**Hand-over after the visit to a contract air-monitoring laboratory**

The laboratory collects volatile compounds on sorbent tubes and feeds them by hand, one at a time, to a gas chromatograph. It needs an automated thermal desorption sampler that works through a weekend's tubes unattended. We expect to build 200 a year.

What they need:
- 100 standard sorbent tubes, 89 long and 6.35 mm in diameter, loaded from the front. Waiting tubes must neither lose sample nor take up room air.
- Each tube is leak-tested, then heated to as much as 425 °C.
- The vapour is caught in a trap at -30 °C, which is then flashed to 425 °C. The room is at 25 °C. No liquid coolant.
- The gas path from tube to column is inert and held at 200 °C. The column inlet is up to 1 m from where the line leaves the sampler.
- Part of the flow can be split off on to another standard tube for a repeat run. That tube is changed by hand, without tools.
- Cabinet at most 450 wide, 620 deep and 700 mm high, with its fittings. The line to the chromatograph, gas tubing and regulators may lie outside.
- At most 45 kg loaded, so that two people can lift it.
- 115 or 230 V through an IEC C14 inlet, 650 W at most.
- Helium and dry air come in 1/8 inch tube and are used at 4 bar. Both must be set and shut off at the bench.
- A 25-way D-sub to the chromatograph and a 9-way one to the computer.
- Nobody may reach hot or moving parts in use (IEC 61010-1).

We are an ordinary laboratory-instrument maker: machining, sheet metal, welding and assembly in house, with outside firms for moulding, casting, extrusion, printing, coating and circuit boards, and the usual catalogues for motion, pneumatic, gas and electrical parts.

The designer's answer:

## Where 100 tubes can wait

The oven has to come down over one tube between its neighbours. With jacket and shield it is 24 mm wide. At a tube pitch of 19 mm it clears the next tube by 19 - 12 - 3.2 = 3.8 mm; at 15 mm it would touch.

| Store | Size at pitch 19 | Verdict |
|---|---|---|
| One ring of 100 | 1900 / π = 605 mm across | wider than 450 |
| Five trays of 20 | 386 long; drawn fully out, 772 deep | deeper than 620 |
| **Ten trays of 10** | 196 long; drawn out, 392 deep | fits |

The trays stack at 39.5 mm in a tower 244 wide. A module 136 wide beside it holds trap, valve and electronics.

A gripper for single tubes would need a further motion and could drop one. Instead the whole tray travels: a lift chooses the shelf, and a slide draws the tray out and indexes it under one fixed station at the rack's upper rear edge.

## Keeping waiting tubes closed

Removing and refitting caps needs another mechanism. I leave the caps on and let gas through them. Each holds an insert with a helical channel 0.5 x 0.4 mm, about 110 mm long. Against the open 5 mm bore over the insert's 9.5 mm, its area over length is about 1/1100, and diffusion falls with it. Driven gas still passes.

## Lift and slide

**Lift.** Platform, slide and loaded tray are estimated at 3 kg, so 30 N. A belt would let them fall without power. A Tr10 x 2 screw has a lead angle of 4° and holds while friction exceeds 0.07, so there is no brake. I rate it at 120 N: at 30 % efficiency that takes 120 x 0.002 / (2π x 0.3) = 0.13 N m. The NEMA 17 motor is set to 0.37 N m at standstill; its torque at 900 rev/min, for 30 mm/s, is to be tested. The column stands 85 mm beside the tray's mid-line, and two ball bushes, each 57 long, on 12 mm rods take the 30 x 0.085 = 2.6 N m. Travel is 415 mm: 395 from the lowest shelf to the station, 12 to drop the slide's pin clear of the lowest tray, and 8 to spare.

**Slide.** A 20-tooth, 2 mm belt drive moves 40 mm a turn. Its rated 20 N takes 20 x 0.0064 = 0.13 N m of the 0.29 set. A pin on the hook enters the tray's tail as the lift rises.

## Sealing a tube without gripping it

If one nozzle were fixed, the other would push the tube out of its seat. Both therefore close, 20 mm each. Their flared sockets lift the tube 1.5 mm and centre it, so the tray need not place it exactly.

A 16 mm cylinder pulls with 151 mm² x 0.4 MPa = 60 N. Gas at 4 bar on the cap's 8.3 mm mouth pushes back with 22 N. The socket's floor meets the cap and sets the O-ring's squeeze.

The oven is a stainless block with a 100 W cartridge. It hangs with 0.5 mm of play and finds the tube by its flared groove.

## Cold trap without coolant

Two two-stage Peltier modules take 72 W. With leakage, about 77 W reaches a finned sink of an estimated 0.15 K/W: 25 + 12 = 37 °C. To reach -30 °C they must span 67 K of their 85 K, which leaves 20 x (1 - 67/85) = 4.2 W of pumping each. A fan blows room air along the fins in a closed duct.

The quartz trap touches only its heater sleeve and two O-rings. Apart from a short ceramic collar at its front end, an air gap separates the heater from the cold block, so that flashing hardly has to heat the block.

## Switching hot gas

A rotary valve would need its own turning drive. Air is already there for the station, so a 20 mm cylinder moves a stem 4 mm in a heated body. Up, it joins tube to trap and carrier to column; down, trap to column. The weaker stroke gives 94 N; four seals drag an estimated 4 N each.

The split tube sits between two cups. A hand toggle clamp and disc springs hold it with about 140 N against 13 N of gas force.

## Materials and processes at 200 a year

This volume doesn't carry moulds or dies for our own shapes, except for the rack runners' extruded section, of which we cut 4000 lengths a year. The other pieces are mostly cut, folded, milled and turned.

| Pieces | Material | Process | What it asks of the shape |
|---|---|---|---|
| Door, lid, outer panels | DC01, 1.2 | laser, brake, powder | 0.5 mm gaps at the corners, one thickness |
| Base, top deck, rack walls | 5052, 2 to 3 | laser, brake | pressed-in nuts |
| Trays | 304, 1.2 | laser, brake | seats cut in the flat |
| Rack runners | acetal | sawn profile, milled | one section for 20 |
| Lift ends, holders, posts | 6061 | milled | few set-ups |
| Platform, station plate | 6061 plate | laser, jig drilling | flat |
| Valve body; stem, nozzles, caps | 316, inert coat | milled; turned | coat reaches every wetted face |
| Nozzle sockets | copper, nickel | turned | carry heat to the cap |
| Heat sink | 6063 | skived, top faced | thin straight fins |
| Cold box | phenolic | milled | thick walls |

Motors, cylinders, rails, bushes, screw, belt, Peltier modules, heaters, quartz trap, gas valves, supplies and the heated line are bought.

## Power, leads and moving tubes

All heaters and modules together would draw about 21 A at 24 V, more than the 350 W supply gives. They are pulsed in turn, 300 W at most. A second supply of 150 W feeds motion and logic. Limit thermocouples on trap and oven drop the heater relay without the processor.

The lift's cable runs in an energy chain. The gas tubes of both nozzles hang in long hairpins that take up the stroke.

## Assembly and service

1. Base, supplies, bulkhead with boards, valve panel.
2. The module deck, built aside with trap and valve, then set in.
3. Lift column, rack walls, and the top deck with the station hanging from it.
4. Wiring, panels, trays, door, lid, line.

The trap's gas mount slides 12 mm forward to free the trap, then lifts off. The O-ring behind the trap's gland can only be renewed with the valve off.

## Check against the brief

| Target | Verdict |
|---|---|
| 100 tubes, front loading | met: 10 x 10 |
| A weekend unattended | not shown: 48 h leave 29 min a tube; the cycle, with the chromatograph's run, must be worked out |
| Closed while waiting | to be tested |
| Leak test | transducer and shut-off valves fitted; tightness to be tested |
| Tube at 425 °C | to be tested, with the cap's FKM seal, which limits it: above about 200 °C it must be changed for FFKM |
| Trap -30 to 425 °C | to be tested; with 2.5 W leaking into each module they span 85 x (1 - 2.5/20) = 74 K, so 7 K in hand |
| Path at 200 °C | **missed at the outlet cap**: estimated 160 °C after leak test and purge, 190 °C two minutes into desorption. Before release the nozzle's heater block must be set above 200 °C and the oven made to wait until the cap is at 200 °C; how hot and how long is to be tested with the cap's FKM seal, and each run takes longer. The model still lacks both the higher setting and the wait |
| Inert path | coated steel and quartz; to be tested |
| Column 1 m away | met if the line can run fairly straight: it is about 1.3 m long from its collar. A way round the tower uses up most of that. Open: ask the laboratory where the chromatograph stands, and lengthen the line to suit |
| Split tube by hand | met: one lever opens the cups' mouths to 80 + 11.1 - 1.2 = 89.9 mm for the 89 mm tube |
| 450 x 620 x 700 | met: 385 x 554 x 620 over screws and fittings |
| 45 kg | met by estimate: 38.5 kg with regulator panel |
| 650 W | met: 300 W of heating and 150 W for motion and logic, even at 70 % efficiency, are 643 W |
| Inlet, gas and data connections | met: C14 inlet, 1/8 inch unions, 9- and 25-way D-subs; both supplies take 115 or 230 V |
| Gases set and shut off at the bench | met: separate panel with two regulators and two taps |
| No access to hot or moving parts | tower: door locked until the oven is under 50 °C and the parked lift shuts in the hot nozzle, to be tested; line: its sleeve's surface temperature is still to be worked out; **module deck: missed**, as it has clips for a cover but no cover yet. Before release it needs one that only a tool opens, with a flap through which a hand reaches the split tube and its lever but nothing hot or driven; its weight comes out of the 6.5 kg in hand |

Other trade-offs: the lift has no encoder, only shelf and home sensors. There is no emergency stop on the front; the risk assessment to IEC 61010-1 must show before release whether to add one.

design.py (build123d, millimetres) builds the pieces and their assembly, and ends with product, the parts list, where each made piece names the folder of its shop programs. Its other words: bodies: what moves as one, the first standing still; joins: how the copies of a body hold; joints: a tree, each at 0 in the pose drawn; stops: copies that meet at the end of a range; loops: pins that close a linkage; couples: gears, screws, belts and cables; cables: drawn only; order: each copy with the way it comes from, and how far; show: about six seconds of the product at work; along: threaded on before the wire is fixed; yearly: how many are made in a year; spec: the ratings, loads, sizes and flows of such a product; drives: what moves each axis; tools: tool points with their payload; unit: two parts of one bought reducer or screw. Part 1 of 6:

FILE: design.py
import math

from build123d import *


UP, DOWN, LEFT, RIGHT, FORE, AFT = (0, 0, 1), (0, 0, -1), (-1, 0, 0), (1, 0, 0), (0, -1, 0), (0, 1, 0)
SIDES = (-1, 1)
CUT = Mode.SUBTRACT
PITCH = {3: 0.5, 4: 0.7, 5: 0.8, 6: 1, 8: 1, 10: 1, 12: 1, 28: 1.5, 40: 1}  # fine threads from M8 up
CLEAR = {3: 3.4, 4: 4.5, 5: 5.5}
CLINCH_HOLE, SMALL_CLINCH_HOLE, STANDOFF_HOLE = 5.4, 4.2, 4.2  # M4 nuts, M3 nuts, M3 standoffs
DOWEL_HOLE = {3: 2.98, 4: 3.98, 6: 5.98}  # reamed for a press fit on ISO 2338 m6
LEAD_IN = 0.5

# ---- Cabinet: x from the tower's left side, y from the door's face, z from the bench
WIDTH, TOWER, HEIGHT = 380, 244, 620
DEPTH = 535  # 550 over the rear fittings
SKIN, WALL, PLATE = 1.2, 2, 3  # covers, inner walls, base and top deck
FOOT_H, FOOT_SEAT = 10, 2.8
MID, MODULE_MID = TOWER / 2, (TOWER + WIDTH) / 2
FLOOR = FOOT_H + PLATE
FRONT, BACK = 24, DEPTH - SKIN  # the chassis behind the door
ROOF, DECK = 575, 335  # underside of the top deck, top of the module deck
WALL_TOP = ROOF - 0.5
COVER_LOW, DOOR_TOP, MODULE_TOP = 10.75, 571, 338
DOOR_X, DOOR_DEEP = (1.5, TOWER - 1.5), 18
TAB_Z, TAB_TIP = (453, 553), 261
PIVOT, PIVOT_T = (8.5, 12), 5
DOOR_SWING = 112
STAY_PIVOT, STAY_PIN = (100, 11, COVER_LOW), (110, 34, FOOT_H)  # the stay's ends on the door and on the base
STAY_W, STAY_T, STAY_SLOT, STAY_PLATE = 12, 3, 4.4, (60, 14, 3)  # the plate spreads the stay's pull over the door's flange
STAY_Z, STAY_SLEEVE = FLOOR + 2, (4.2, 6, 3.5)
CORNER_GAP = 0.5
VENT_W, VENT_PITCH, VENT_BRIDGE, VENT_HALF = 5, 10.5, 5, (53, 43, 33, 23, 12.5)
DOOR_VENT_X, DOOR_VENT_Z, MODULE_VENT_Z = 11.5, 496, 270
WINDOW_W, WINDOW_H, WINDOW_Z = 52, 101, 115.5
RECESS = 35
PANEL_Y = RECESS + SKIN
RECESS_FITTINGS = [(MODULE_MID, RECESS, 88 + 32 * k) for k in range(3)]
LID_SCREW, COVER_SCREW = (MID, 0, 600), (MODULE_MID, 0, 323)
CLIPS = [(MODULE_MID + 37 * s, 29, MODULE_TOP) for s in SIDES]
LINER_T, LINER_Y = 0.8, SKIN + 8

# Screwed joints of the chassis, on the face under the heads
LOW_ROW, HIGH_ROW, DECK_ROW = 29, 559, 322
TOWER_ROW, MODULE_ROW, REAR_ROW = (60, 275, 490), (90, 290, 490), (120, 330, 540)
FEET = [(x, y, FOOT_H) for x in (24, 170, 356) for y in (80, 516)]
LEFT_LOW, LEFT_HIGH = ([(0, y, z) for y in TOWER_ROW] for z in (LOW_ROW, HIGH_ROW))
RIGHT_LOW, RIGHT_HIGH = ([(WIDTH, y, z) for y in MODULE_ROW] for z in (LOW_ROW, DECK_ROW))
BULKHEAD_LOW = [(231, y, FOOT_H) for y in TOWER_ROW]
BULKHEAD_HIGH = [(TOWER, y, HIGH_ROW) for y in TOWER_ROW]
BULKHEAD_DECK = [(TOWER - WALL, y, DECK_ROW) for y in MODULE_ROW]
REAR_LOW = [(x, DEPTH, LOW_ROW) for x in (40, 200, 340)]
REAR_LEFT, REAR_BULKHEAD = ([(x, DEPTH, z) for z in REAR_ROW] for x in (13, 232))
REAR_DECK = [(MODULE_MID + 40 * s, DEPTH, DECK_ROW) for s in SIDES]
LID_REAR = [(MID + 70 * s, DEPTH, LID_SCREW[2]) for s in SIDES]
RACK_LOW = {s: [(MID + 76 * s, y, FOOT_H) for y in (70, 190)] for s in SIDES}
RACK_FRONT = {s: [(MID + 96 * s, FRONT, z) for z in (60, 240, 430)] for s in SIDES}
LINER_BUSHES = [(MID + 55 * s, SKIN, z) for s in SIDES for z in (45, 290, 540)]
PIVOT_HOLES = [(8, 38, 0), (22, 38, 0)]  # from the pin
COVER_PINS = [(x, PIVOT[1], FOOT_H) for x in (258, 340)]
DOOR_PLATE = [(PIVOT[0] + x, PIVOT[1] + y, FOOT_H) for x, y, _ in PIVOT_HOLES]
COVER_PLATES = [(px + x, py + y, FOOT_H) for px, py, _ in COVER_PINS for x, y, _ in PIVOT_HOLES]
DECK_SCREWS = [(MODULE_MID + 56 * s, 50, DECK) for s in SIDES]

# ---- Tubes, trays and rack
TUBE_L, TUBE_D, TUBE_BORE = 89, 6.35, 5  # the standard 3.5 x 1/4 inch sorbent tube
CAP_D, CAP_SOCKET, CAP_NOSE, CAP_WAIST = 12, 8, 14, 9
CAP_RING, CAP_MOUTH = -5.5, 8.3  # its O-ring, from the tube's end; the width of its cone
INSERT_L, INSERT_LEAD, CHANNEL_W, CHANNEL_DEEP = 9.5, 1.25, 0.5, 0.4
SEATS, TUBE_PITCH, FIRST_SEAT, TUBE_H = 10, 19, 12.5, 15
TRAY_L, TRAY_HALF, TRAY_H, TRAY_PIN = 196, 51.2, 18, 204
TRAY_Y, INDEX_X, SEAT_FLARE = 26, 34, 25
SHELVES, SHELF_PITCH, FIRST_SHELF = 10, 39.5, 75
SHELF_Z = [FIRST_SHELF + SHELF_PITCH * k for k in range(SHELVES + 1)]  # the top one carries the tray at the station
STORE_DROP, STOP_RISE, STOP_X, STOP_SPAN, STOP_GAP = 2.8, 2, 43, 90, 0.7  # a stored tray lies lower than a carried one, and butts two pins that the hook lifts it over
TRAY_GRIP = 4.5  # how far the grip stands before the tray, clear of the oven's skirt at the first tube
PUSHER_Y = TRAY_Y - TRAY_GRIP - STOP_GAP  # the door's liner before the grips
TAB_H, KEY_Y, KEY_Z, KEY_L = 27.5, 38, 26.5, 16  # turned round, a tray's tab meets a post in the left wall
STORE_Z = [z - STORE_DROP for z in SHELF_Z[:SHELVES]]
RACK_HALF, RACK_REAR, RACK_TOP = 62, 222, 508
RUNNER_W, RUNNER_LIP, RUNNER_UNDER, RUNNER_OVER, RUNNER_BEVEL = 18, 10.5, 8, 5, 1.5  # on the lift a tray has 0.3 of play a side
STATION_LIP = 9.9  # at the station it has 0.9, so that the two pairs of runners may be 1.2 out of line
STORE_W, STORE_LIP, STORE_OVER, STORE_BEVEL = 23, 9.5, 7, 3  # in the rack it has 1.3
RUNNER_Y, RUNNER_L, RUNNER_SCREW = 125, 194, 80
RUNNER_PILOTS = [(0, RUNNER_SCREW * e, -RUNNER_UNDER / 2) for e in SIDES]
STOP_HOLES = [(STOP_X - RACK_HALF, STOP_SPAN * e, 0) for e in SIDES]  # a runner fits either wall; the rear hole takes the pin
STOP_HOLE = 3.95  # reamed tight for the pin
KEY_POSTS = [(MID - RACK_HALF - WALL, KEY_Y, z + KEY_Z) for z in STORE_Z]
RUNNER_SCREWS = {s: [(MID + (RACK_HALF + WALL) * s, RUNNER_Y + y, z + dz) for z in STORE_Z + SHELF_Z[-1:] for _, y, dz in RUNNER_PILOTS] for s in SIDES}
GUARD_T, GUARD_Z, GUARD_INSET, GUARD_SPAN = 1.5, SHELF_Z[-1] - RUNNER_UNDER, 5.5, 65
GUARD_SCREWS = [(MID + (RACK_HALF - GUARD_INSET) * s, RUNNER_Y + GUARD_SPAN * e, GUARD_Z) for s in SIDES for e in SIDES]
TOWER_FANS = {s: (MID + 90 * s, FRONT + WALL, 485) for s in SIDES}
MAGNET, DOOR_SWITCH = (MID + 78, FRONT, 400), (MID + 78, FRONT, 285)
CHEEK_X, CHEEK_END, CHEEK_Z = 76, 308, (300, 470)  # the rack's walls run on beside the parked platform
KEEPER, KEEPER_W, KEEPER_REACH = (MID + 78, LINER_Y + LINER_T, 320), 12, 34  # the root of its tongue, on the door's liner
KEEPER_BUSHES = [(KEEPER[0] + 8 * s, SKIN, KEEPER[2] - 11) for s in SIDES]
LOCK, LOCK_SIZE, BOLT_D, BOLT_STROKE, BOLT_OUT = (KEEPER[0], FRONT + WALL + 10, KEEPER[2] + 7), (16, 20, 36), 6, 8, 9  # where the bolt leaves its case
LOCK_SCREWS = [(0, -LOCK_SIZE[1] / 2, z) for z in (8, 28)]

# ---- Lift and slide: x from the tower's middle, z from the platform's top
DRAWN_SHELF, SLIDE_STROKE, OVERTRAVEL = 4, 220, 3  # the front stop lies beyond the place at the rack, which is taught
TRAY_OVER, PLATFORM_T = 18, 8
PLATFORM_Z = SHELF_Z[DRAWN_SHELF] - TRAY_OVER
COLUMN_X, COLUMN_Y, ROD_SPAN, ROD_D, ROD_L = -85, 405, 60, 12, 500
BAR_W, BAR_L, FOOT_T, HEAD_T, HEAD_Z, BUFFER_T = 42, 170, 12, 20, 505, 4
HEAD_TOP, HOUSING_H = HEAD_Z + HEAD_T, 44
COUPLING_Z = HEAD_TOP + 8
BAR_SCREWS = [(0, 34 * s, 0) for s in SIDES]
BUSH_D, BUSH_L, BUSH_FLANGE, BUSH_PCD = 21, 57, 6, 32
NUT_D, NUT_FLANGE, NUT_PCD = 14, 5, 22
LEAD, SCREW_LOW = 2, FLOOR + FOOT_T - 8.5
LIFT_RANGE = [FLOOR + FOOT_T + BUFFER_T + BUSH_FLANGE + PLATFORM_T - PLATFORM_Z, HEAD_Z - BUFFER_T - (BUSH_L - BUSH_FLANGE - PLATFORM_T) - PLATFORM_Z]
NEMA_SIDE, NEMA_HOLES, NEMA_PILOT = 42.3, 31, 22  # NEMA 17
RAIL_H, RAIL_SEAT, RAIL_PITCH, CARRIAGE_HOLES = 13, 3.5, 25, (15, 20)  # miniature rail 12
SLIDE_RAIL_Y, SLIDE_RAIL_L = 370, 260
HOOK_Y, HOOK_L, HOOK_TOP = 481, 24, TRAY_OVER
HOOK_PIN_Y = TRAY_Y + TRAY_PIN + SLIDE_STROKE
BELT_X, BELT_Z, PULLEY_Y, IDLER_Y, PULLEY_TEETH, BELT_PITCH = 30, 5.5, 500, 236, 20, 2
PULLEY_R = PULLEY_TEETH * BELT_PITCH / (2 * math.pi)
BELT_BACK, BELT_LAND, BELT_TOOTH, BELT_SQUEEZE = 0.38, 0.25, 0.7, 0.3
BELT_TEETH = 2 * (PULLEY_Y - IDLER_Y) // BELT_PITCH + PULLEY_TEETH
PULLEY_SCREW_Z = 8
CLAMP_X = BELT_X - PULLEY_R - BELT_BACK
JAW_X = CLAMP_X + 4
JAW_SCREWS = [(CLAMP_X, HOOK_Y + 5 * s, 13) for s in SIDES]
MOTOR_Z = 26
BRACKET_SCREWS = [(73, PULLEY_Y + 11 * s, PLATE) for s in SIDES]
LIFT_RUNNER_Y, LIFT_RUNNER_L, LIFT_RUNNER_SCREW = 356, 180, 70  # they begin behind the hot nozzle
LIFT_RUNNER_SCREWS = [((RACK_HALF - RUNNER_W / 2) * s, LIFT_RUNNER_Y + LIFT_RUNNER_SCREW * e, -PLATFORM_T) for s in SIDES for e in SIDES]
SLIDE_STOPS = [(-22, y, -PLATFORM_T) for y in (HOOK_Y - HOOK_L / 2 - SLIDE_STROKE - OVERTRAVEL - 3, HOOK_Y + HOOK_L / 2 + 3)]
STATION_Y = 250
PRESENT_Y = TRAY_Y + SLIDE_STROKE + FIRST_SEAT + 1.5 * TUBE_PITCH  # midway between two index holes of the tray at home
EYES = [(-INDEX_X, y, 0) for y in (STATION_Y, PRESENT_Y, HOOK_Y)]  # tube in line, tray present, slide home
LEAD_WAY = (76, 402, 0)  # the sensors' leads come up through the platform
STRIP_Y, STRIP_W, STRIP_T = 440, 32, 1.5
FORKS = [(84, STRIP_Y + (STRIP_W - STRIP_T) / 2 * s, 0) for s in SIDES]  # shelf, lift home
STRIP_SCREWS = [(TOWER, STRIP_Y, z) for z in (50, 280, 460)]
JUNCTION = (77, 356, 0)
CHAIN_X, CHAIN_R, CHAIN_W, CHAIN_H, CHAIN_EAR_T = TOWER - WALL - 10, 38, 14, 10, 3  # the energy chain hangs beside the platform
CHAIN_FIXED, CHAIN_END_L, CHAIN_LOOP_Z = (CHAIN_X, 338, 344), 24, 155
CHAIN_MOVING = (CHAIN_X - MID, CHAIN_FIXED[1] + 2 * CHAIN_R, 36)
CHAIN_EAR_HOLES = [(CHAIN_W / 2 + CHAIN_EAR_T, 11, z) for z in (6, 18)]
CHAIN_WALL_SCREWS, CHAIN_WEB_SCREWS = ([(x + u * s, y + v * s, z + w) for u, v, w in CHAIN_EAR_HOLES] for s, (x, y, z) in ((1, CHAIN_FIXED), (-1, CHAIN_MOVING)))
CHAIN_FOOT_SCREWS = [(78, y, -PLATFORM_T) for y in (364, 378)]

# ---- Station: from the middle of the tube
PICK_UP = 1.5  # the nozzles' sockets lift the tube out of its seat, so that they alone place it
STATION_Z = SHELF_Z[-1] + TUBE_H + PICK_UP
BRIDGE_Z, BRIDGE_T = 64, 6
BRIDGE_SPACERS = [(80 * s, 45 * e, BRIDGE_Z + BRIDGE_T) for s in SIDES for e in SIDES]
ARM_X, ARM_T, PAD_X, PAD_T, HOLDER_BORE = 84, 8, 72, 5, 16
NOZZLE_SEAL, NOZZLE_STROKE = 20, 21.5  # the socket's floor meets the cap before the holder meets its stop
SOCKET_D, SOCKET_MOUTH, SOCKET_BORE, SOCKET_DEEP, SOCKET_FLATS, SOCKET_SLEEVE, SOCKET_THREAD = 19, 18, CAP_D + 0.1, 6, 20, 12, 11
SOCKET_FLOOR = TUBE_L / 2 + CAP_NOSE + NOZZLE_SEAL
NOZZLE_D, NOZZLE_LAND, NOZZLE_THREAD, NOZZLE_STEP = 6, 6, 7, 6
NIPPLE_ROOT, NIPPLE_LIP, NIPPLE_GROOVE, NIPPLE_L = 4, 4.7, 1.9, 2.8  # seated, the cap's cone squeezes the O-ring 19 %, and the ring fills 77 % of its room
TAIL_SOCKET, TAIL_WASHER, TAIL_OUTLET = 7.5, 1, 10.2  # the elbow on the nozzle's tail
NOZZLE_RAIL_X, NOZZLE_RAIL_L = 63, 60
PULL_Y, PULL_Z, PULL_X, PULL_FOOT_T = 38, 40, 54.5, 8  # the nozzle cylinder's front face
PULL_SCREWS = [(PULL_X + PULL_FOOT_T / 2, PULL_Y + 17 * s, BRIDGE_Z + BRIDGE_T) for s in SIDES]
SMALL_AIR = dict(bore=16, stroke=25, side=29, length=60, holes=18, rod=8, shoulder=4.5, end=4, reeds=((0, -11), (0, -49)))  # ISO 21287, 16 x 25
LARGE_AIR = dict(bore=20, stroke=10, side=35.5, length=47, holes=22, rod=10, shoulder=6, end=6, reeds=((4, -19.5), (-4, -29.5)), ties=(8, 9))  # ISO 21287, 20 x 10
PORT_IN, ELBOW_AXIS, ELBOW_REACH = 6, 12, 18.5
OVEN_SEAT, OVEN_STROKE = 23.5, 25  # it meets the tube before the cylinder's end
OVEN_Z, OVEN_L, OVEN_W, OVEN_H, OVEN_HEATER_Z = 18.5, 56, 14, 24, 12.9
OVEN_GROOVE, OVEN_CROWN = TUBE_D + 0.15, OVEN_SEAT - OVEN_Z + TUBE_D / 2
OVEN_FLARE, FLARE_ANGLE, OVEN_FLOAT = 1.5, 30, 0.5  # it hangs with this play under its carrier, and so swings 1.5 each way to find the tube
CARRIER_Z, CARRIER_T, CARRIER_W, CARRIER_SEAT = 54, 7, 20, 3
HANGER_D, HANGER_NECK, HANGER_WASHER = 8, 5, (3.2, 9, 0.8)
JACKET_T, SHIELD_T, SHIELD_Z, SHIELD_LOW = 4, 1, 49.5, 16.5  # seated, the skirts reach 7 below the tubes' axes
SHIELD_HALF = OVEN_W / 2 + JACKET_T + SHIELD_T
OVEN_SCREWS, OVEN_ROD, OVEN_KEY_X = [(12 * s, 0, 0) for s in SIDES], (-22, 0, 0), 22
OVEN_WASHER = dict(bore=3.2, outside=8, t=0.5, high=0.55)  # DIN 2093, 0.7 high when free
OVEN_PROBES = [(OVEN_L / 2, 4.7 * s, 9) for s in SIDES]  # mouths of the thermocouples' holes; the second one is the limit
HOT_PROBE, VALVE_PROBE, PROBE_L = (5, -11, 5.5), (-12, 20, 26), 15
HOT_BLOCK_X, HOT_BLOCK_T, HOT_HEATER_Z = ARM_X + ARM_T + 2, 10, 11
HOT_CUT_OUT = (HOT_BLOCK_T / 2, 17, -1)
NOZZLE_SHOULDER = HOT_BLOCK_X + HOT_BLOCK_T - SOCKET_FLOOR  # from the socket's floor
NOZZLE_L = NOZZLE_SHOULDER + NOZZLE_THREAD
STATION_FAN = (-32, 44, 36)
STATION_FAN_SCREWS = [(STATION_FAN[0] + 12 * s, 54.5, BRIDGE_Z) for s in SIDES]

# ---- Module deck: x from the module's middle, z from the deck's top
DECK_UNIONS = [(30 * k, 53, 0) for k in (-1, 0, 1)]
DECK_GROMMETS = [(16 * s, 45, 0) for s in SIDES]
DECK_PLUGS = [(41 * s, 98, 0) for s in SIDES]
DECK_WAYS = [(x, y, 0) for x, y in ((-53, 335), (-18, 366), (18, 366), (-48, 236), (53, 335))]  # grommets for leads and tubes
TRAP_Z, TRAP_D, TRAP_Y, TRAP_WAY = 37.5, 3, (172, 317), 3.8  # only the heater and two O-rings touch the quartz; the way through all else is wider
BOX_Y, BOX_L, BOX_W, BOX_H, BOX_WALL, BOX_LID = 236, 102, 76, 52, 8, 4
BOX_SCREWS = [(32.5 * s, BOX_Y + 44.5 * e, 0) for s in SIDES for e in SIDES]
BOX_DOWELS, DOWEL_IN = [(34 * s, -22 * s, 0) for s in SIDES], 8  # they locate the box on the heat sink
GUIDE_PIN, GUIDE_PIN_L, GUIDE_PIN_IN = (0, -BOX_L / 2, 4.5), 24, 7  # it lines the trap's slide up with the box
SINK_W, SINK_L, SINK_H, SINK_BASE, FINS, FIN_T, SINK_COVER_T = 80, 106, 68, 12, 31, 0.8, 1  # skived fins
SINK_PITCH = (SINK_W - FIN_T) / (FINS - 1)
SINK_DUCTS = [(FIN_T - SINK_W / 2 + k * SINK_PITCH, (k + 1) * SINK_PITCH - SINK_W / 2) for k in range(FINS - 1)]
SINK_COVER_SCREWS = {s: [(SINK_W / 2 * s, 30 * e, 3.5 - SINK_BASE) for e in SIDES] for s in SIDES}
SINK_SCREWS = [(25 * s, BOX_Y + 36 * e, 0) for s in SIDES for e in SIDES]  # inside the cold box
DUCT_GAP, DUCT_MOUTH = 0.3, (78, 49, 291.5)  # the window in the valve panel: width, height and middle
PELTIER, PELTIER_H = 40, 7
COLD_L, COLD_FOOT, COLD_WEB, COLD_SLEEVE, COLD_BORE = 76, 3, 2, 9, 5.5
COLD_LUG, BLOCK_CLAMP_L = 3, 56  # two lugs on the foot straddle a clamp
TRAP_HEATER_D, TRAP_HEATER_Y, HEATER_SOCKET = 4.5, (190.4, 282.4), 3  # the air gap round it lets the trap heat at 60 C a second
HEATER_COLLAR_D, HEATER_COLLAR_L = 6.5, 3  # its ceramic collar lies in the cold block
COLD_Z, GUIDE_D, GUIDE_FLANGE, GLAND_BUSH_D = PELTIER_H - WALL, 10, 1.5, 12
GLAND_D, GLAND_L, GLAND_HEX, GLAND_THREAD, GLAND_BORE = 8, 24, 5, 5.5, 3.4
TRAP_PORT = [(7, 9), (5.5, 11), (3.6, 13.5)]  # diameter and depth of the steps for the gland's nose, the O-ring and the trap's end
CLAMP_SCREWS = [(24.5 * s, BOX_Y + 20 * e, 0) for s in SIDES for e in SIDES]
SLIDE_Y, SLIDE_W, SLIDE_T, SLIDE_TRAVEL, KEYHOLE = (122, 183), 68, 12, 12, 8.5
SLIDE_SCREWS = [(28 * s, 130, SLIDE_T) for s in SIDES]
TRAP_VALVES = [(14 * s, 142, SLIDE_T) for s in SIDES]  # their side ports swing clear of the post
POST_W, POST_T, TRAP_POST_Y, SPLIT_POST_Y = 20, 8, 164, 288
TRAP_FEET, SPLIT_FEET = [(7 * s, 0, 0) for s in SIDES], [(0, y, 0) for y in (0, -18)]  # the posts' screws
VENT_HEADING, VENT_SOCKET, VENT_RISE, VENT_BEND, VENT_RADIUS, VENT_RUN = -30, 4, 2, 112, 4, 36
VALVE_Y, VALVE_SIDE, VALVE_Z, VALVE_TOP, VALVE_BORE, VALVE_STROKE = 324, 40, 20, 58, 6, 4  # the body
VALVE_PORTS = {name: (way, TRAP_Z + VALVE_STROKE * k) for name, way, k in (("split", RIGHT, 0), ("link", LEFT, 1), ("bypass", LEFT, -2), ("line", AFT, -1))}  # the trap's is in front
PORT_D, PORT_THREAD, PORT_FLOOR, PORT_PROUD = 1, 6, 8.4, 0.5  # a fitting seals on its port's flat floor, and its hexagon stays clear of the body
STEM_RINGS = [TRAP_Z + VALVE_STROKE * k for k in (-2.5, -0.5, 1.5, 2.5)]  # at either end of the stroke each lies at least 2 from any port's axis
STEM_LAND, STEM_WAIST, STEM_ROOT, STEM_GROOVE, STEM_SEAL_FREE = VALVE_BORE - 0.3, 4.6, 3.6, 2, 6.3  # the seals carry the stem, and no metal touches
STEM_WAISTS = [(low + 1.6, high - 1.6) for low, high in zip(STEM_RINGS, STEM_RINGS[1:3])]
STEM_COLLAR_D, STEM_NECK, STEM_TOP, STEM_EYE_Z, STEM_EYE = 12, 7, 87, 83, 4
PISTON_OUT, STEM_COUPLING_L, STEM_SOCKET_D, STEM_SOCKET_L, STEM_PIN = 2, 10, 8.2, 8.5, 3  # the stem floats 0.6 each way in its coupling, and the piston never reaches its own ends
VALVE_SCREWS = [(12 * s, VALVE_Y, 0) for s in SIDES]
HOUSING_HALF, HOUSING_TOP, HOUSING_T, HOUSING_Y, LINING_T = 32, 65, 1.5, (-34, 60), 4
BOOT_W, BOOT_T, BOOT_HOLE, BOOT_SPAN = 22, 10, 8, VALVE_PORTS["link"][1] - VALVE_PORTS["bypass"][1]
HOUSING_SCREWS = [(39.5 * s, VALVE_Y + 10 * e, 0) for s in SIDES for e in SIDES]
SHELF_H, SHELF_T, SHELF_W, SHELF_Y, ACTUATOR_Z = 70, 4, 108, (293, 395), 98
SHELF_TOP = SHELF_H + SHELF_T
PISTON_END = ACTUATOR_Z - LARGE_AIR["shoulder"] - PISTON_OUT
STEM_PIN_Z = STEM_EYE_Z + (STEM_EYE - STEM_PIN) / 2
PILLARS = [(47 * s, y, 0) for s in SIDES for y in (300, 387)]
SHELF_UNION = (40, 316, SHELF_TOP)
COLLAR_Y, COLLAR_D, COLLAR_H, COLLAR_SOCKET, COLLAR_GRIP = 368, 36, 83, 25, 29
COLLAR_SCREWS = [(12.5 * s, COLLAR_Y, SHELF_H) for s in SIDES]
UNION_D, UNION_TOP, UNION_BLOCK, LINE_TAIL_D = 7.2, 16, (16, 31, 21, 39.5), 12  # the elbow under the line; its block's width, length, foot and top
UNION_SCREWS = [(4.5 * s, VALVE_SIDE / 2, 25.2) for s in SIDES]
SPLIT_X = 50
CLAMP_Y, CLAMP_BLOCK = 136, (28, 62, 14)
TOGGLE_Y, CRANK, LINK, PAST_CENTRE, TOGGLE_SWING = 116, 10, 16, 0.5, 80
CUP_L, CUP_FLOOR, CUP_RING, CUP_PORT, CUP_TAIL, CUP_FLATS = 13.5, 9, 11.5, 4.5, 8, 14
DISCS, DISC_SPRING = 8, dict(bore=8.2, outside=16, t=0.4, high=0.6)  # DIN 2093 C, 0.9 high when free: squeezed 2.4 in all, the stack presses with 140 N
STACK_L, CUP_RETURN, CUP_STEM_D, E_CLIP_D, E_CLIP_T = DISCS * DISC_SPRING["high"], 1.2, 7.95, 6, 0.7
CLIP_GROOVE = STACK_L + POST_T + CUP_RETURN
GRIP_WAY = Vector(0, 0.3, 1).normalized()
GAS_VALVE_H, FITTING_H = 58, 17
TOGGLE_SCREWS = [(SPLIT_X + 9.5 * s, TOGGLE_Y + 13 + 9 * e, CLAMP_BLOCK[2] + 2) for s in SIDES for e in SIDES]
CLAMP_BLOCK_SCREWS = [(SPLIT_X, CLAMP_Y + 25 * e, 0) for e in SIDES]
SINK_FAN, SINK_FAN_T = (0, 158, -39), 38
DUCT_WAY = 6.5  # grommets in the duct's floor, for four gas tubes and the fan's leads
DUCT_WAYS = [(x, y - BOX_Y, -SINK_H - SINK_COVER_T) for x, y, _ in (*DECK_UNIONS[::2], *DECK_GROMMETS, (0, SINK_FAN[1] - SINK_FAN_T / 2, 0))]
FAN_BRACKET_SCREWS = [(20 * s, SLIDE_Y[0] - SLIDE_TRAVEL - 3.5, 0) for s in SIDES]  # their heads stop the trap's slide
MANIFOLD, MANIFOLD_SIZE = (25, 450, -WALL), (30, 90, 24)
MANIFOLD_SCREWS = [(9 * s, 15 * s, 0) for s in SIDES]
GALLERY_Z, MANIFOLD_SEAT_Y = -8, (29, 0, -29)  # carrier valve, split valve, transducer
MANIFOLD_SIDE_Y = (36, 22, 0, -29)  # to the trap, to the bypass, to the split's needle valve, from the carrier valve

LINE_D, STEM_D, STEM_SOCKET, STEM_REACH, STEM_TIP, DISC_D, DISC_T = 32, 6, 15, 55, 23, 36, 1.5
LINE_START = (MODULE_MID, COLLAR_Y, DECK + SHELF_TOP + COLLAR_H - COLLAR_SOCKET)
LINE_PATH = [(314, 392, 531), (301, 462, 558), (262, 554, 568), (130, 578, 562), (10, 562, 557), (-72, 470, 560), (-108, 340, 571), (-98, 228, 601), (-50, 140, 636),
             (20, 74, 660), (85, 40, 668), (146, 32, 665), (205, 45, 646)]
LINE_END_WAY = Vector(50, 17, -19).normalized()

# ---- Electrics and pneumatics
HEATER_SUPPLY, MOTION_SUPPLY = (310, 202, FLOOR), (310, 430, FLOOR)
HEATER_SUPPLY_HOLES, MOTION_SUPPLY_HOLES = (50, 150), (77, 117)
BASE_EARTHS, REAR_EARTH, SIDE_EARTH = [(x, 330, FLOOR) for x in (362, 292)], (285, DEPTH, 80), (WIDTH, 400, 90)
RING_T, RING_REACH, TOOTHED_T = 0.75, 17, 0.5  # ring terminals and toothed washers
INLET, SERIAL_PORT, GC_PORT = (325, DEPTH, 95), (325, DEPTH, 150), (325, DEPTH, 175)
GAS_INLETS = [(x, DEPTH, 290) for x in (285, 340)]  # air, carrier
BRANCH_Z, BRANCH_L = -11, 12  # the side port of a bulkhead tee
FINE_TUBE, SUPPLY_TUBE, AIR_TUBE = 1.6, 3.2, 4  # 1/16 inch, 1/8 inch and 4 mm
BOARD_L, BOARD_W, BOARD_T, BOARD_HOLES, BOARD_X = 150, 90, 1.6, (140, 80), TOWER + 10
BOARDS = {"Controller board": (355, 115), "Motion board": (355, 215), "Heater board": (185, 115), "Thermocouple board": (185, 215)}
ZONES = ("cold block", "trap", "valve", "line", "link", "nozzle", "oven")  # each has a power output and a thermocouple
ZONE_SOCKETS = {zone: (16 * k - 54, 33) for k, zone in enumerate(ZONES)}
SOCKETS = {
    "Controller board": {"supply": (-38, -35), "motion": (0, 35), "heaters": (-64, -16), "thermocouples": (-64, 16), "island": (54, 35), "serial": (55, -35), "chromatograph": (33, -35),
                         "station reeds": (-45, 35), "valve reeds": (-27, 35), "pressure": (28, 35), **{f"gas valve {k + 1}": (65, 24 - 9 * k) for k in range(4)},
                         **{f"fan {k + 1}": (13 * k - 18, -35) for k in range(3)}, "lock": (65, -12), "door": (65, -21)},
    "Motion board": {"supply": (-55, -33), "controller": (0, -33), "door": (-55, 33), "lift motor": (-20, 33), "lift cable": (30, 33)},
    "Heater board": {"supply": (50, -36), "controller": (5, -33), "trap limit": (-54, -36), "oven limit": (-36, -36), **ZONE_SOCKETS},
    "Thermocouple board": {"controller": (48, -31), **ZONE_SOCKETS},
}
VALVE_ISLAND = (160, 400, ROOF + PLATE)
ISLAND_PORTS = [(11 * (k - 1.5), -28, z) for k in range(4) for z in (19, 29)]
BULKHEAD_WAYS = [(TOWER, y, z) for y, z in ((385, 290), (310, 290), (324, 376.5), (360, 457), (100, 290), (480, 290))]  # lift cable, station loom, heated link, valve air, door and fans, rear loom
ROOF_WAYS = [(219, y, ROOF + PLATE) for y in (330, 480)]

# ---- Regulator panel: x across it, y up its face, z out of its face
GAS_W, GAS_L, GAS_FOOT, GAS_LEAN, GAS_TURN, GAS_AT = 105, 237, 140, 15, -15, (-90, -22, 0)
GAUGES = [(24, y, 0) for y in (203, 103)]
TOGGLES, TAP_TURN = [(24, y, 0) for y in (163, 63)], -55  # the taps' ports lie aslant, clear of the gauges
CARRIER_REGULATOR, PURGE_REGULATOR = (-13, 173, 0), (-13, 78, 0)
GAUGE_D, KNOB_GRIP, SPINDLE_IN = 40, 0.08, 6

LIFT = Pos(MID, 0, PLATFORM_Z)
COLUMN = Pos(MID + COLUMN_X, COLUMN_Y, 0)
STATION = Pos(MID, STATION_Y, STATION_Z)
HOT, COLD = STATION, STATION * Rot(0, 0, 180)
ON_DECK = Pos(MODULE_MID, 0, DECK)
GAS = Pos(GAS_AT) * Rot(0, 0, GAS_TURN)
GAS_FACE = Rot(90 - GAS_LEAN, 0, 0)


# ======================================================================== features


def seat(at, way=UP, across=None):
    """The place at a point whose z points along way."""
    return Plane(tuple(at), x_dir=across, z_dir=way).location


def moved(points, by):
    return [tuple(Vector(p) + Vector(by)) for p in points]


def grid(at, a, b=None, normal="Z"):
    """The four corners of a hole pattern about a point."""
    steps = [(a / 2 * s, (b or a) / 2 * e) for s in SIDES for e in SIDES]
    return moved([{"X": (0, u, v), "Y": (u, 0, v), "Z": (u, v, 0)}[normal] for u, v in steps], at)


def pair(at, step):
    return [tuple(Vector(at) + Vector(step) * s) for s in SIDES]


def block(x, y, z, mode=Mode.ADD):
    with Locations((min(x), min(y), min(z))):
        Box(abs(x[1] - x[0]), abs(y[1] - y[0]), abs(z[1] - z[0]), align=Align.MIN, mode=mode)


def rounds(points, way, d, length, mode=Mode.ADD):
    with Locations(*[seat(p, way) for p in points]):
        Cylinder(d / 2, length, align=(Align.CENTER, Align.CENTER, Align.MIN), mode=mode)


def bores(points, way, d, depth):
    rounds(points, way, d, depth, CUT)


def holes(points, way, d, reach=9):
    """Through holes that reach to both sides of their points."""
    bores(moved(points, Vector(way) * -reach), way, d, 2 * reach)


def tapped(points, way, d, depth):
    """Blind threads, with three pitches of core hole below."""
    bores(points, way, d, depth)
    bores(points, way, d - PITCH[d], depth + 3 * PITCH[d])


def fitted(points, way, d, depth):
    """Bores for a fit, with a lead-in."""
    bores(points, way, d, depth)
    with Locations(*[seat(p, way) for p in points]):
        Cone(d / 2 + LEAD_IN, d / 2, LEAD_IN, align=(Align.CENTER, Align.CENTER, Align.MIN), mode=CUT)


def pads(places, w, h, r, length, mode=Mode.ADD):
    """Rounded rectangles, extruded along the z of their places; slots if r is half the width."""
    with BuildSketch(*[Plane(at) for at in places]) as outline:
        if 2 * r < min(w, h):
            RectangleRounded(w, h, r) if r else Rectangle(w, h)
        else:
            SlotOverall(max(w, h), min(w, h), rotation=90 * (h > w))
    extrude(outline.sketch, amount=length, mode=mode)


def windows(points, way, w, h, r, reach=9):
    """Through openings, w along x (along y in a side wall)."""
    pads([seat(Vector(p) - Vector(way) * reach, way, AFT if way[0] else RIGHT) for p in points], w, h, r, 2 * reach, CUT)


def hexagon(z, flats, high, turn=0, mode=Mode.ADD):
    with BuildSketch(Plane.XY.offset(z)) as outline:
        RegularPolygon(flats / 2, 6, major_radius=False, rotation=turn)
    extrude(outline.sketch, amount=high, mode=mode)


def hexagon_bar(flats):
    """Leaves of a turned piece what lies inside its hexagon bar."""
    hexagon(-50, flats, 100, mode=Mode.INTERSECT)


def corners(flats):
    return round(flats / math.cos(math.pi / 6), 3)


def turned(*profile, mode=Mode.ADD):
    """A body of revolution about z, from (diameter, z) points."""
    with BuildSketch(Plane.XZ) as half:
        Polygon(*[(d / 2, z) for d, z in profile], align=None)
    revolve(half.sketch, Axis.Z, mode=mode)


def section_plane(axis, at):
    return {"X": (Plane.YZ.offset(at), RIGHT), "Y": (Plane.XZ.offset(-at), AFT), "Z": (Plane.XY.offset(at), UP)}[axis]


def prism(axis, span, outline, radii=(), mode=Mode.ADD):
    """An outline extruded along an axis; radii: (corner, radius) pairs."""
    plane, way = section_plane(axis, min(span))
    with BuildSketch(plane) as section:
        Polygon(*outline, align=None)
        for corner, r in radii:
            fillet(section.vertices().sort_by_distance(Vector(corner))[0], r)
    extrude(section.sketch, amount=abs(span[1] - span[0]), dir=way, mode=mode)


def strip(axis, span, line, t):
    """Folded sheet along an axis. The line is one face, the metal lies on its left, and the inside radius is one thickness."""
    face = [Vector(p) for p in line]
    lefts = [(b - a).normalized().rotate(Axis.Z, 90) for a, b in zip(face, face[1:])]
    back = [p + (m + n) * (t / (1 + m.dot(n))) for p, m, n in zip(face, lefts[:1] + lefts, lefts + lefts[-1:])]
    radii = []
    for p, q, m, n in zip(face[1:], back[1:], lefts, lefts[1:]):
        radii += [(p, 2 * t), (q, t)] if m.cross(n).Z > 0 else [(p, t), (q, 2 * t)]
    prism(axis, span, [(p.X, p.Y) for p in face + back[::-1]], radii)


def vent_slots(x, z, way, columns=len(VENT_HALF)):
    """A triangular group of upright slots in a front face; the short last column has no bridge."""
    for k, half in enumerate(VENT_HALF[:columns]):
        at = (x + way * k * VENT_PITCH, 0, z)
        if half == VENT_HALF[-1]:
            windows([at], AFT, VENT_W, 2 * half, VENT_W / 2, 2)
        else:
            windows(pair(at, (0, 0, (half + VENT_BRIDGE / 2) / 2)), AFT, VENT_W, half - VENT_BRIDGE / 2, VENT_W / 2, 2)


def front_pan(x, z, left, right, low, high):
    """A front cover: its face at y = 0 and four flanges of these depths, closed at the corners."""
    bend, tuck = 2 * SKIN, SKIN + CORNER_GAP
    strip("Z", (z[0] + bend, z[1] - bend), [(x[0], left), (x[0], 0), (x[1], 0), (x[1], right)], SKIN)
    strip("X", (x[0] + bend, x[1] - bend), [(high, z[1]), (0, z[1]), (0, z[0]), (low, z[0])], SKIN)
    block((x[0], x[0] + SKIN), (bend, left), z)
    block((x[1] - SKIN, x[1]), (bend, right), z)
    block((x[0] + tuck, x[1] - tuck), (bend, low), (z[0], z[0] + SKIN))
    block((x[0] + tuck, x[1] - tuck), (bend, high), (z[1] - SKIN, z[1]))


def rail_holes(length):
    count = (length - 10) // RAIL_PITCH + 1
    return [RAIL_PITCH * (k - (count - 1) / 2) for k in range(count)]


def board_holes(y, z):
    return grid((TOWER - WALL, y, z), *BOARD_HOLES, "X")


SPLIT_Y = SPLIT_POST_Y - POST_T / 2 - STACK_L - CUP_FLOOR - TUBE_L
PLUNGER_END = SPLIT_Y - CUP_FLOOR - TOGGLE_Y
SEAT_Y = [FIRST_SEAT + TUBE_PITCH * k for k in range(SEATS)]
COLUMN_AT = (COLUMN_X, COLUMN_Y, -PLATFORM_T)
RODS = pair((0, 0, 0), (0, ROD_SPAN, 0))
BUSH_SCREWS = [p for at in moved(RODS, COLUMN_AT) for p in grid(at, BUSH_PCD / math.sqrt(2))]
NUT_SCREWS = grid(COLUMN_AT, NUT_PCD / math.sqrt(2))
SLIDE_RAIL_SCREWS = [(0, SLIDE_RAIL_Y + y, 0) for y in rail_holes(SLIDE_RAIL_L)]
HOOK_SCREWS = grid((0, HOOK_Y, HOOK_TOP), *CARRIAGE_HOLES[::-1])
EYE_SCREWS = [p for at in EYES for p in pair(at, (0, 7, 0))]
FORK_SCREWS = [p for at in FORKS for p in pair(at, (0, 9.5, 0))]
JUNCTION_SCREWS = pair(JUNCTION, (0, 31, 0))
NOZZLE_RAIL_SCREWS = [(NOZZLE_RAIL_X + x, 0, BRIDGE_Z) for x in rail_holes(NOZZLE_RAIL_L)[::2]]  # the carriage always covers the middle hole
PAD_TOP = BRIDGE_Z - RAIL_H
PAD_SCREWS = grid((PAD_X, 0, PAD_TOP - PAD_T), *CARRIAGE_HOLES)
COLUMN_SCREWS = moved(BAR_SCREWS, (MID + COLUMN_X, COLUMN_Y, 0))
ROOF_SCREWS = [(x, y, ROOF + PLATE) for x, y, _ in COLUMN_SCREWS], [(MID + x, STATION_Y + y, ROOF + PLATE) for x, y, _ in BRIDGE_SPACERS]
ISLAND_SCREWS = pair(VALVE_ISLAND, (28, 0, 0))


# ======================================================================== covers and chassis


def make_door():
    with BuildPart() as door:
        front_pan(DOOR_X, (COVER_LOW, DOOR_TOP), *[DOOR_DEEP] * 4)
        strip("Z", TAB_Z, [(DOOR_X[1], 10), (DOOR_X[1], DOOR_DEEP + SKIN), (TAB_TIP, DOOR_DEEP + SKIN)], SKIN)  # pull tab
        fillet(door.edges().filter_by(Axis.Y).group_by(Axis.X)[-1], 8)
        vent_slots(DOOR_VENT_X, DOOR_VENT_Z, 1)
        vent_slots(TOWER - DOOR_VENT_X, DOOR_VENT_Z, -1)
        holes([(*PIVOT, COVER_LOW), (*PIVOT, DOOR_TOP)], UP, 5.4)  # tight on the bushes
        holes([STAY_PIVOT], UP, CLEAR[4])
    return door.part


def stay_line(swing):
    """From the stay's pivot on the door to its pin on the base, with the door so far open."""
    hinge_pin = Vector(*PIVOT, 0)
    return Vector(STAY_PIN[:2]) - hinge_pin - (Vector(STAY_PIVOT[:2]) - hinge_pin).rotate(Axis.Z, -swing)


def make_door_stay():
    """The end of its slot stops the door 45 from the hinge line."""
    with BuildPart() as stay:
        shut, wide_open = stay_line(0).length - 2, stay_line(DOOR_SWING).length - (STAY_SLOT - 4) / 2
        pads([Pos(wide_open / 2 + 1, 0, 0)], wide_open + STAY_W + 2, STAY_W, STAY_W / 2, STAY_T)
        holes([(0, 0, 0)], UP, STAY_SLEEVE[1] + 0.2)
        windows([((shut + wide_open) / 2, 0, 0)], UP, wide_open - shut + STAY_SLOT, STAY_SLOT, STAY_SLOT / 2)
    return stay.part


def make_stay_plate():
    """Spot-welded into the door's bottom flange."""
    with BuildPart() as plate:
        long, w, t = STAY_PLATE
        pads([Pos()], long, w, 2, t)
        holes([(0, 0, 0)], UP, 4)
    return plate.part


def make_lock_keeper():
    """Its tongue reaches through the rack's flange and takes the lock's bolt."""
    with BuildPart() as keeper:
        foot = moved(KEEPER_BUSHES, -Vector(KEEPER))
        low, half = foot[0][2] - 6, foot[1][0] + 6
        strip("X", (-KEEPER_W / 2, KEEPER_W / 2), [(KEEPER_REACH, WALL), (0, WALL), (0, low)], WALL)
        pads([seat((0, 0, foot[0][2]), AFT, RIGHT)], 2 * half, 12, 2, WALL)
        fillet(keeper.edges().filter_by(Axis.Z).group_by(Axis.Y)[-1], 2)
        windows([(0, LOCK[1] - KEEPER[1], 0)], UP, BOLT_D + 1, BOLT_D + 2, (BOLT_D + 1) / 2)
        holes(foot, AFT, CLEAR[4], 12)
    return keeper.part


def make_door_liner():
    """The dark baffle behind the vents; its raised middle pushes all trays home."""
    with BuildPart() as liner:
        crown = PUSHER_Y - LINER_T
        strip("Z", (25, 557), [(6, LINER_Y), (MID - 35, LINER_Y), (MID - 35, crown), (MID + 35, crown), (MID + 35, LINER_Y), (TOWER - 6, LINER_Y)], LINER_T)
        holes(LINER_BUSHES + KEEPER_BUSHES, AFT, CLEAR[4], 12)
    return liner.part


def make_lid():
    with BuildPart() as lid:
        bend, tuck = 2 * SKIN, SKIN + CORNER_GAP
        strip("X", (bend, TOWER - bend), [(DEPTH, ROOF), (DEPTH, HEIGHT), (0, HEIGHT), (0, ROOF)], SKIN)
        strip("Y", (bend, DEPTH - bend), [(TOWER, ROOF), (TOWER, HEIGHT), (0, HEIGHT), (0, ROOF)], SKIN)
        for y in (0, BACK):
            block((0, TOWER), (y, y + SKIN), (ROOF, HEIGHT - bend))
        for x in (0, TOWER - SKIN):
            block((x, x + SKIN), (tuck, DEPTH - tuck), (ROOF, HEIGHT - bend))
        holes([LID_SCREW, *LID_REAR], AFT, CLEAR[4])
    return lid.part


def make_module_front():
    with BuildPart() as cover:
        front_pan((TOWER, WIDTH), (COVER_LOW, MODULE_TOP), 20, 34, 21, RECESS)
        reach = VENT_PITCH * (len(VENT_HALF) - 1)
        vent_slots(MODULE_MID - reach, MODULE_VENT_Z, 1)
        vent_slots(MODULE_MID + reach, MODULE_VENT_Z, -1, columns=4)
        windows([(MODULE_MID, 0, WINDOW_Z)], AFT, WINDOW_W, WINDOW_H, 5)
        holes([COVER_SCREW], AFT, CLEAR[4])
        windows([(MODULE_MID, 22, MODULE_TOP)], UP, 5, 16, 2.5)  # takes the tongue of the deck's cover
        holes(CLIPS, UP, CLEAR[3])
        holes(COVER_PINS, UP, CLEAR[4])
    return cover.part


def make_cover_clip():
    """A fork that catches the deck's cover."""
    with BuildPart() as clip:
        outline = [(-5, 5), (-8, -14), (-3, -14), (-2, -6), (2, -6), (3, -14), (8, -14), (5, 5)]
        prism("Z", (0, 1), outline, [(p, 1.5) for p in outline])
        holes([(0, 0, 0)], UP, CLEAR[3])
    return clip.part


def make_recess_box():
    with BuildPart() as box:
        x, z, bend, rim = WINDOW_W / 2 + 3, WINDOW_H / 2 + 3, 2 * SKIN, SKIN + 0.5
        strip("Z", (bend - z, z - bend), [(x, rim), (x, PANEL_Y), (-x, PANEL_Y), (-x, rim)], SKIN)
        strip("X", (bend - x, x - bend), [(rim, -z), (PANEL_Y, -z), (PANEL_Y, z), (rim, z)], SKIN)
        at = moved(RECESS_FITTINGS, (-MODULE_MID, 0, -WINDOW_Z))
        holes(at, AFT, 10.2)
        windows(moved(at[:2], (-17, 0, -8)), AFT, 4, 25, 2)
    return box.part


def make_pivot_plate():
    """Reaches forward from under the base and carries a pin for the door or the module's front."""
    with BuildPart() as plate:
        outline = [(-7, -7), (7, -7), (30, 26), (30, 46), (-1, 46), (-7, 20)]
        prism("Z", (-PIVOT_T, 0), outline, [(p, 5) for p in outline])
        holes([(0, 0, 0)], UP, DOWEL_HOLE[4])
        holes(PIVOT_HOLES, UP, CLEAR[4])
    return plate.part


def make_base():
    with BuildPart() as base:
        bend, rim = 2 * PLATE, 40
        strip("Y", (FRONT, BACK - bend), [(SKIN, rim), (SKIN, FOOT_H), (WIDTH - SKIN, FOOT_H), (WIDTH - SKIN, rim)], PLATE)
        strip("X", (SKIN + bend + 1, WIDTH - SKIN - bend - 1), [(BACK - 20, FOOT_H), (BACK, FOOT_H), (BACK, rim)], PLATE)
        holes(FEET + DOOR_PLATE + [STAY_PIN], UP, CLINCH_HOLE)
        holes(LEFT_LOW + RIGHT_LOW, RIGHT, CLINCH_HOLE)
        holes(REAR_LOW, AFT, CLINCH_HOLE)
        holes(BULKHEAD_LOW + RACK_LOW[-1] + RACK_LOW[1] + COVER_PLATES + grid(HEATER_SUPPLY, *HEATER_SUPPLY_HOLES) + BASE_EARTHS, UP, CLEAR[4])
        holes(grid(MOTION_SUPPLY, *MOTION_SUPPLY_HOLES), UP, CLEAR[3])
        holes(COLUMN_SCREWS, UP, CLEAR[5], 20)
    return base.part

def make_left_panel():
    with BuildPart() as panel:
        bend = 2 * SKIN
        strip("Z", (FOOT_H, WALL_TOP), [(0, BACK - bend), (0, FRONT - SKIN), (34, FRONT - SKIN)], SKIN)
        strip("Z", (42, WALL_TOP), [(22, BACK), (0, BACK), (0, BACK - 20)], SKIN)
        windows([(30, FRONT, TOWER_FANS[-1][2])], AFT, 40, 56, 4)
        holes(LEFT_LOW + LEFT_HIGH, RIGHT, CLEAR[4])
        holes(RACK_FRONT[-1], AFT, CLEAR[4])
        holes(REAR_LEFT, AFT, CLINCH_HOLE)
    return panel.part


def make_bulkhead():
    """The tower's right wall; it carries the boards on the module's side."""
    with BuildPart() as wall:
        bend = 2 * WALL
        strip("Z", (FLOOR + bend, WALL_TOP), [(TOWER - 34, FRONT - WALL), (TOWER, FRONT - WALL), (TOWER, BACK - bend)], WALL)
        strip("Z", (42, WALL_TOP), [(TOWER, BACK - 20), (TOWER, BACK), (TOWER - 22, BACK)], WALL)
        strip("Y", (28, 508), [(TOWER - 22, FLOOR), (TOWER, FLOOR), (TOWER, 30)], WALL)
        windows([(TOWER - 30, FRONT, TOWER_FANS[1][2])], AFT, 40, 56, 4)
        holes(BULKHEAD_LOW, UP, CLINCH_HOLE)
        holes(REAR_BULKHEAD, AFT, CLINCH_HOLE)
        holes(RACK_FRONT[1], AFT, CLEAR[4])
        holes(BULKHEAD_HIGH + BULKHEAD_DECK, RIGHT, CLEAR[4])
        holes(STRIP_SCREWS + CHAIN_WALL_SCREWS, RIGHT, CLEAR[3])
        holes([p for at in BOARDS.values() for p in board_holes(*at)], RIGHT, STANDOFF_HOLE)
        holes(BULKHEAD_WAYS, RIGHT, 20)
        holes([(TOWER, LOCK[1], LOCK[2] + LOCK_SIZE[2] + 3)], RIGHT, 5)  # without power, a screwdriver lifts the lock's bolt by its knob
    return wall.part


def make_right_panel():
    with BuildPart() as panel:
        block((WIDTH - SKIN, WIDTH), (34.5, BACK - CORNER_GAP), (COVER_LOW, DECK))
        fillet(panel.edges().filter_by(Axis.X), 1)
        holes(RIGHT_LOW + RIGHT_HIGH + [SIDE_EARTH], RIGHT, CLEAR[4])
        windows([(WIDTH, 310 + VENT_PITCH * k, MODULE_VENT_Z) for k in range(8)], RIGHT, VENT_W, 70, VENT_W / 2)  # the heat sink's warm air leaves here and at the rear
    return panel.part


def make_rear_panel():
    with BuildPart() as panel:
        outline = [(0, FOOT_H), (WIDTH, FOOT_H), (WIDTH, DECK), (TOWER, DECK), (TOWER, WALL_TOP), (0, WALL_TOP)]
        prism("Y", (BACK, DEPTH), outline, [(p, 1.5) for p in outline])
        holes(REAR_LOW + REAR_LEFT + REAR_BULKHEAD + REAR_DECK + [REAR_EARTH], AFT, CLEAR[4])
        windows([(x + VENT_PITCH * k, DEPTH, z) for x, z in ((MODULE_MID, 232), (MID, 500)) for k in range(-5, 6)], AFT, VENT_W, 70, VENT_W / 2)
        windows([INLET], AFT, 27.5, 47.5, 2)
        holes(pair(INLET, (20, 0, 0)), AFT, CLEAR[3])
        for at, span in ((SERIAL_PORT, 25), (GC_PORT, 47)):  # D-sub 9 and 25
            windows([at], AFT, span - 6, 11, 2)
            holes(pair(at, (span / 2, 0, 0)), AFT, 3.2)
        holes(GAS_INLETS, AFT, 10.2)
    return panel.part


def make_top_deck():
    """Closes the tower under the lid; the station and the lift head hang from it."""
    with BuildPart() as deck:
        bend, top, rim, left, right = 2 * PLATE, ROOF + PLATE, 611, SKIN, TOWER - WALL
        strip("Y", (27, BACK - bend - 1), [(right, 548), (right, top), (left, top), (left, 548)], PLATE)
        strip("X", (MID - 30, MID + 30), [(SKIN, rim), (SKIN, ROOF), (30, ROOF)], PLATE)
        strip("X", (left + bend + 4, right - bend - 4), [(BACK - 20, ROOF), (BACK, ROOF), (BACK, rim)], PLATE)
        block((left + bend, right - bend), (SKIN + bend, 30), (ROOF, top))
        block((2, 30), (3, 22), (ROOF, top))  # ear for the door's pivot
        holes([(*PIVOT, ROOF)], UP, DOWEL_HOLE[4])
        holes(LEFT_HIGH + BULKHEAD_HIGH, RIGHT, CLINCH_HOLE)
        holes([LID_SCREW, *LID_REAR], AFT, CLINCH_HOLE)
        holes(ROOF_SCREWS[0] + ROOF_SCREWS[1], UP, CLEAR[5])
        holes(ISLAND_SCREWS, UP, CLINCH_HOLE)
        windows([(MID + COLUMN_X + 4, COLUMN_Y, ROOF)], UP, 52, 46, 3)  # lift motor
        windows([(MID, STATION_Y, ROOF)], UP, 112, 156, 8)  # oven cylinder, air tubes and leads
        holes(ROOF_WAYS, UP, 20)
    return deck.part


def make_left_rack_wall():
    return rack_wall(-1)


def make_right_rack_wall():
    return rack_wall(1)


def rack_wall(s):
    with BuildPart() as wall:
        x = lambda out: MID + out * s
        folded = lambda axis, span, line: strip(axis, span, line[::s], WALL)
        folded("Z", (20, RACK_TOP), [(x(RACK_HALF), 40), (x(RACK_HALF), FRONT), (x(114), FRONT)])
        folded("Z", (20, RACK_TOP), [(x(CHEEK_X - 3), RACK_REAR), (x(RACK_HALF), RACK_REAR), (x(RACK_HALF), 30)])
        folded("Z", CHEEK_Z, [(x(CHEEK_X), CHEEK_END), (x(CHEEK_X), RACK_REAR), (x(RACK_HALF + 2 * WALL), RACK_REAR)])
        fillet(wall.edges().filter_by(Axis.X).group_by(Axis.Y)[-1], 6)
        folded("Y", (32, RACK_REAR - 8), [(x(RACK_HALF), 30), (x(RACK_HALF), FLOOR), (x(85), FLOOR)])
        holes(RUNNER_SCREWS[s], RIGHT, 3.2, 4)
        holes(RACK_LOW[s], UP, CLINCH_HOLE)
        holes(RACK_FRONT[s], AFT, CLINCH_HOLE)
        for k, long in ((-2, 20), (-1, 32), (0, 36), (1, 32), (2, 20)):  # the fan's finger guard
            windows(moved([TOWER_FANS[s]], (7 * k, 0, 0)), AFT, VENT_W, long, VENT_W / 2)
        holes(grid(TOWER_FANS[s], 32, normal="Y"), AFT, CLEAR[4])
        if s > 0:
            holes([MAGNET], AFT, CLINCH_HOLE)
            holes([DOOR_SWITCH], AFT, 10.2)
            holes(moved(LOCK_SCREWS, LOCK), AFT, CLEAR[3])
            windows([(KEEPER[0] + 1, FRONT, KEEPER[2] + 2)], AFT, KEEPER_W + 5, 8, 2)
        else:
            holes(KEY_POSTS, RIGHT, STANDOFF_HOLE, 4)
    return wall.part


def make_rack_guard():
    """Ties the rack's walls together under the station's runners, and with their cheeks and the parked platform shuts the station in."""
    with BuildPart() as guard:
        half, face, under = RACK_HALF - CORNER_GAP, FRONT + 1, GUARD_Z - GUARD_T
        strip("X", (MID - half, MID + half), [(face, ROOF - 3), (face, under), (RACK_REAR - 2, under)], GUARD_T)
        fillet(guard.edges().filter_by(GeomType.LINE).filter_by(lambda e: abs(e.length - GUARD_T) < 0.01), 3)
        holes(GUARD_SCREWS, UP, SMALL_CLINCH_HOLE)
    return guard.part
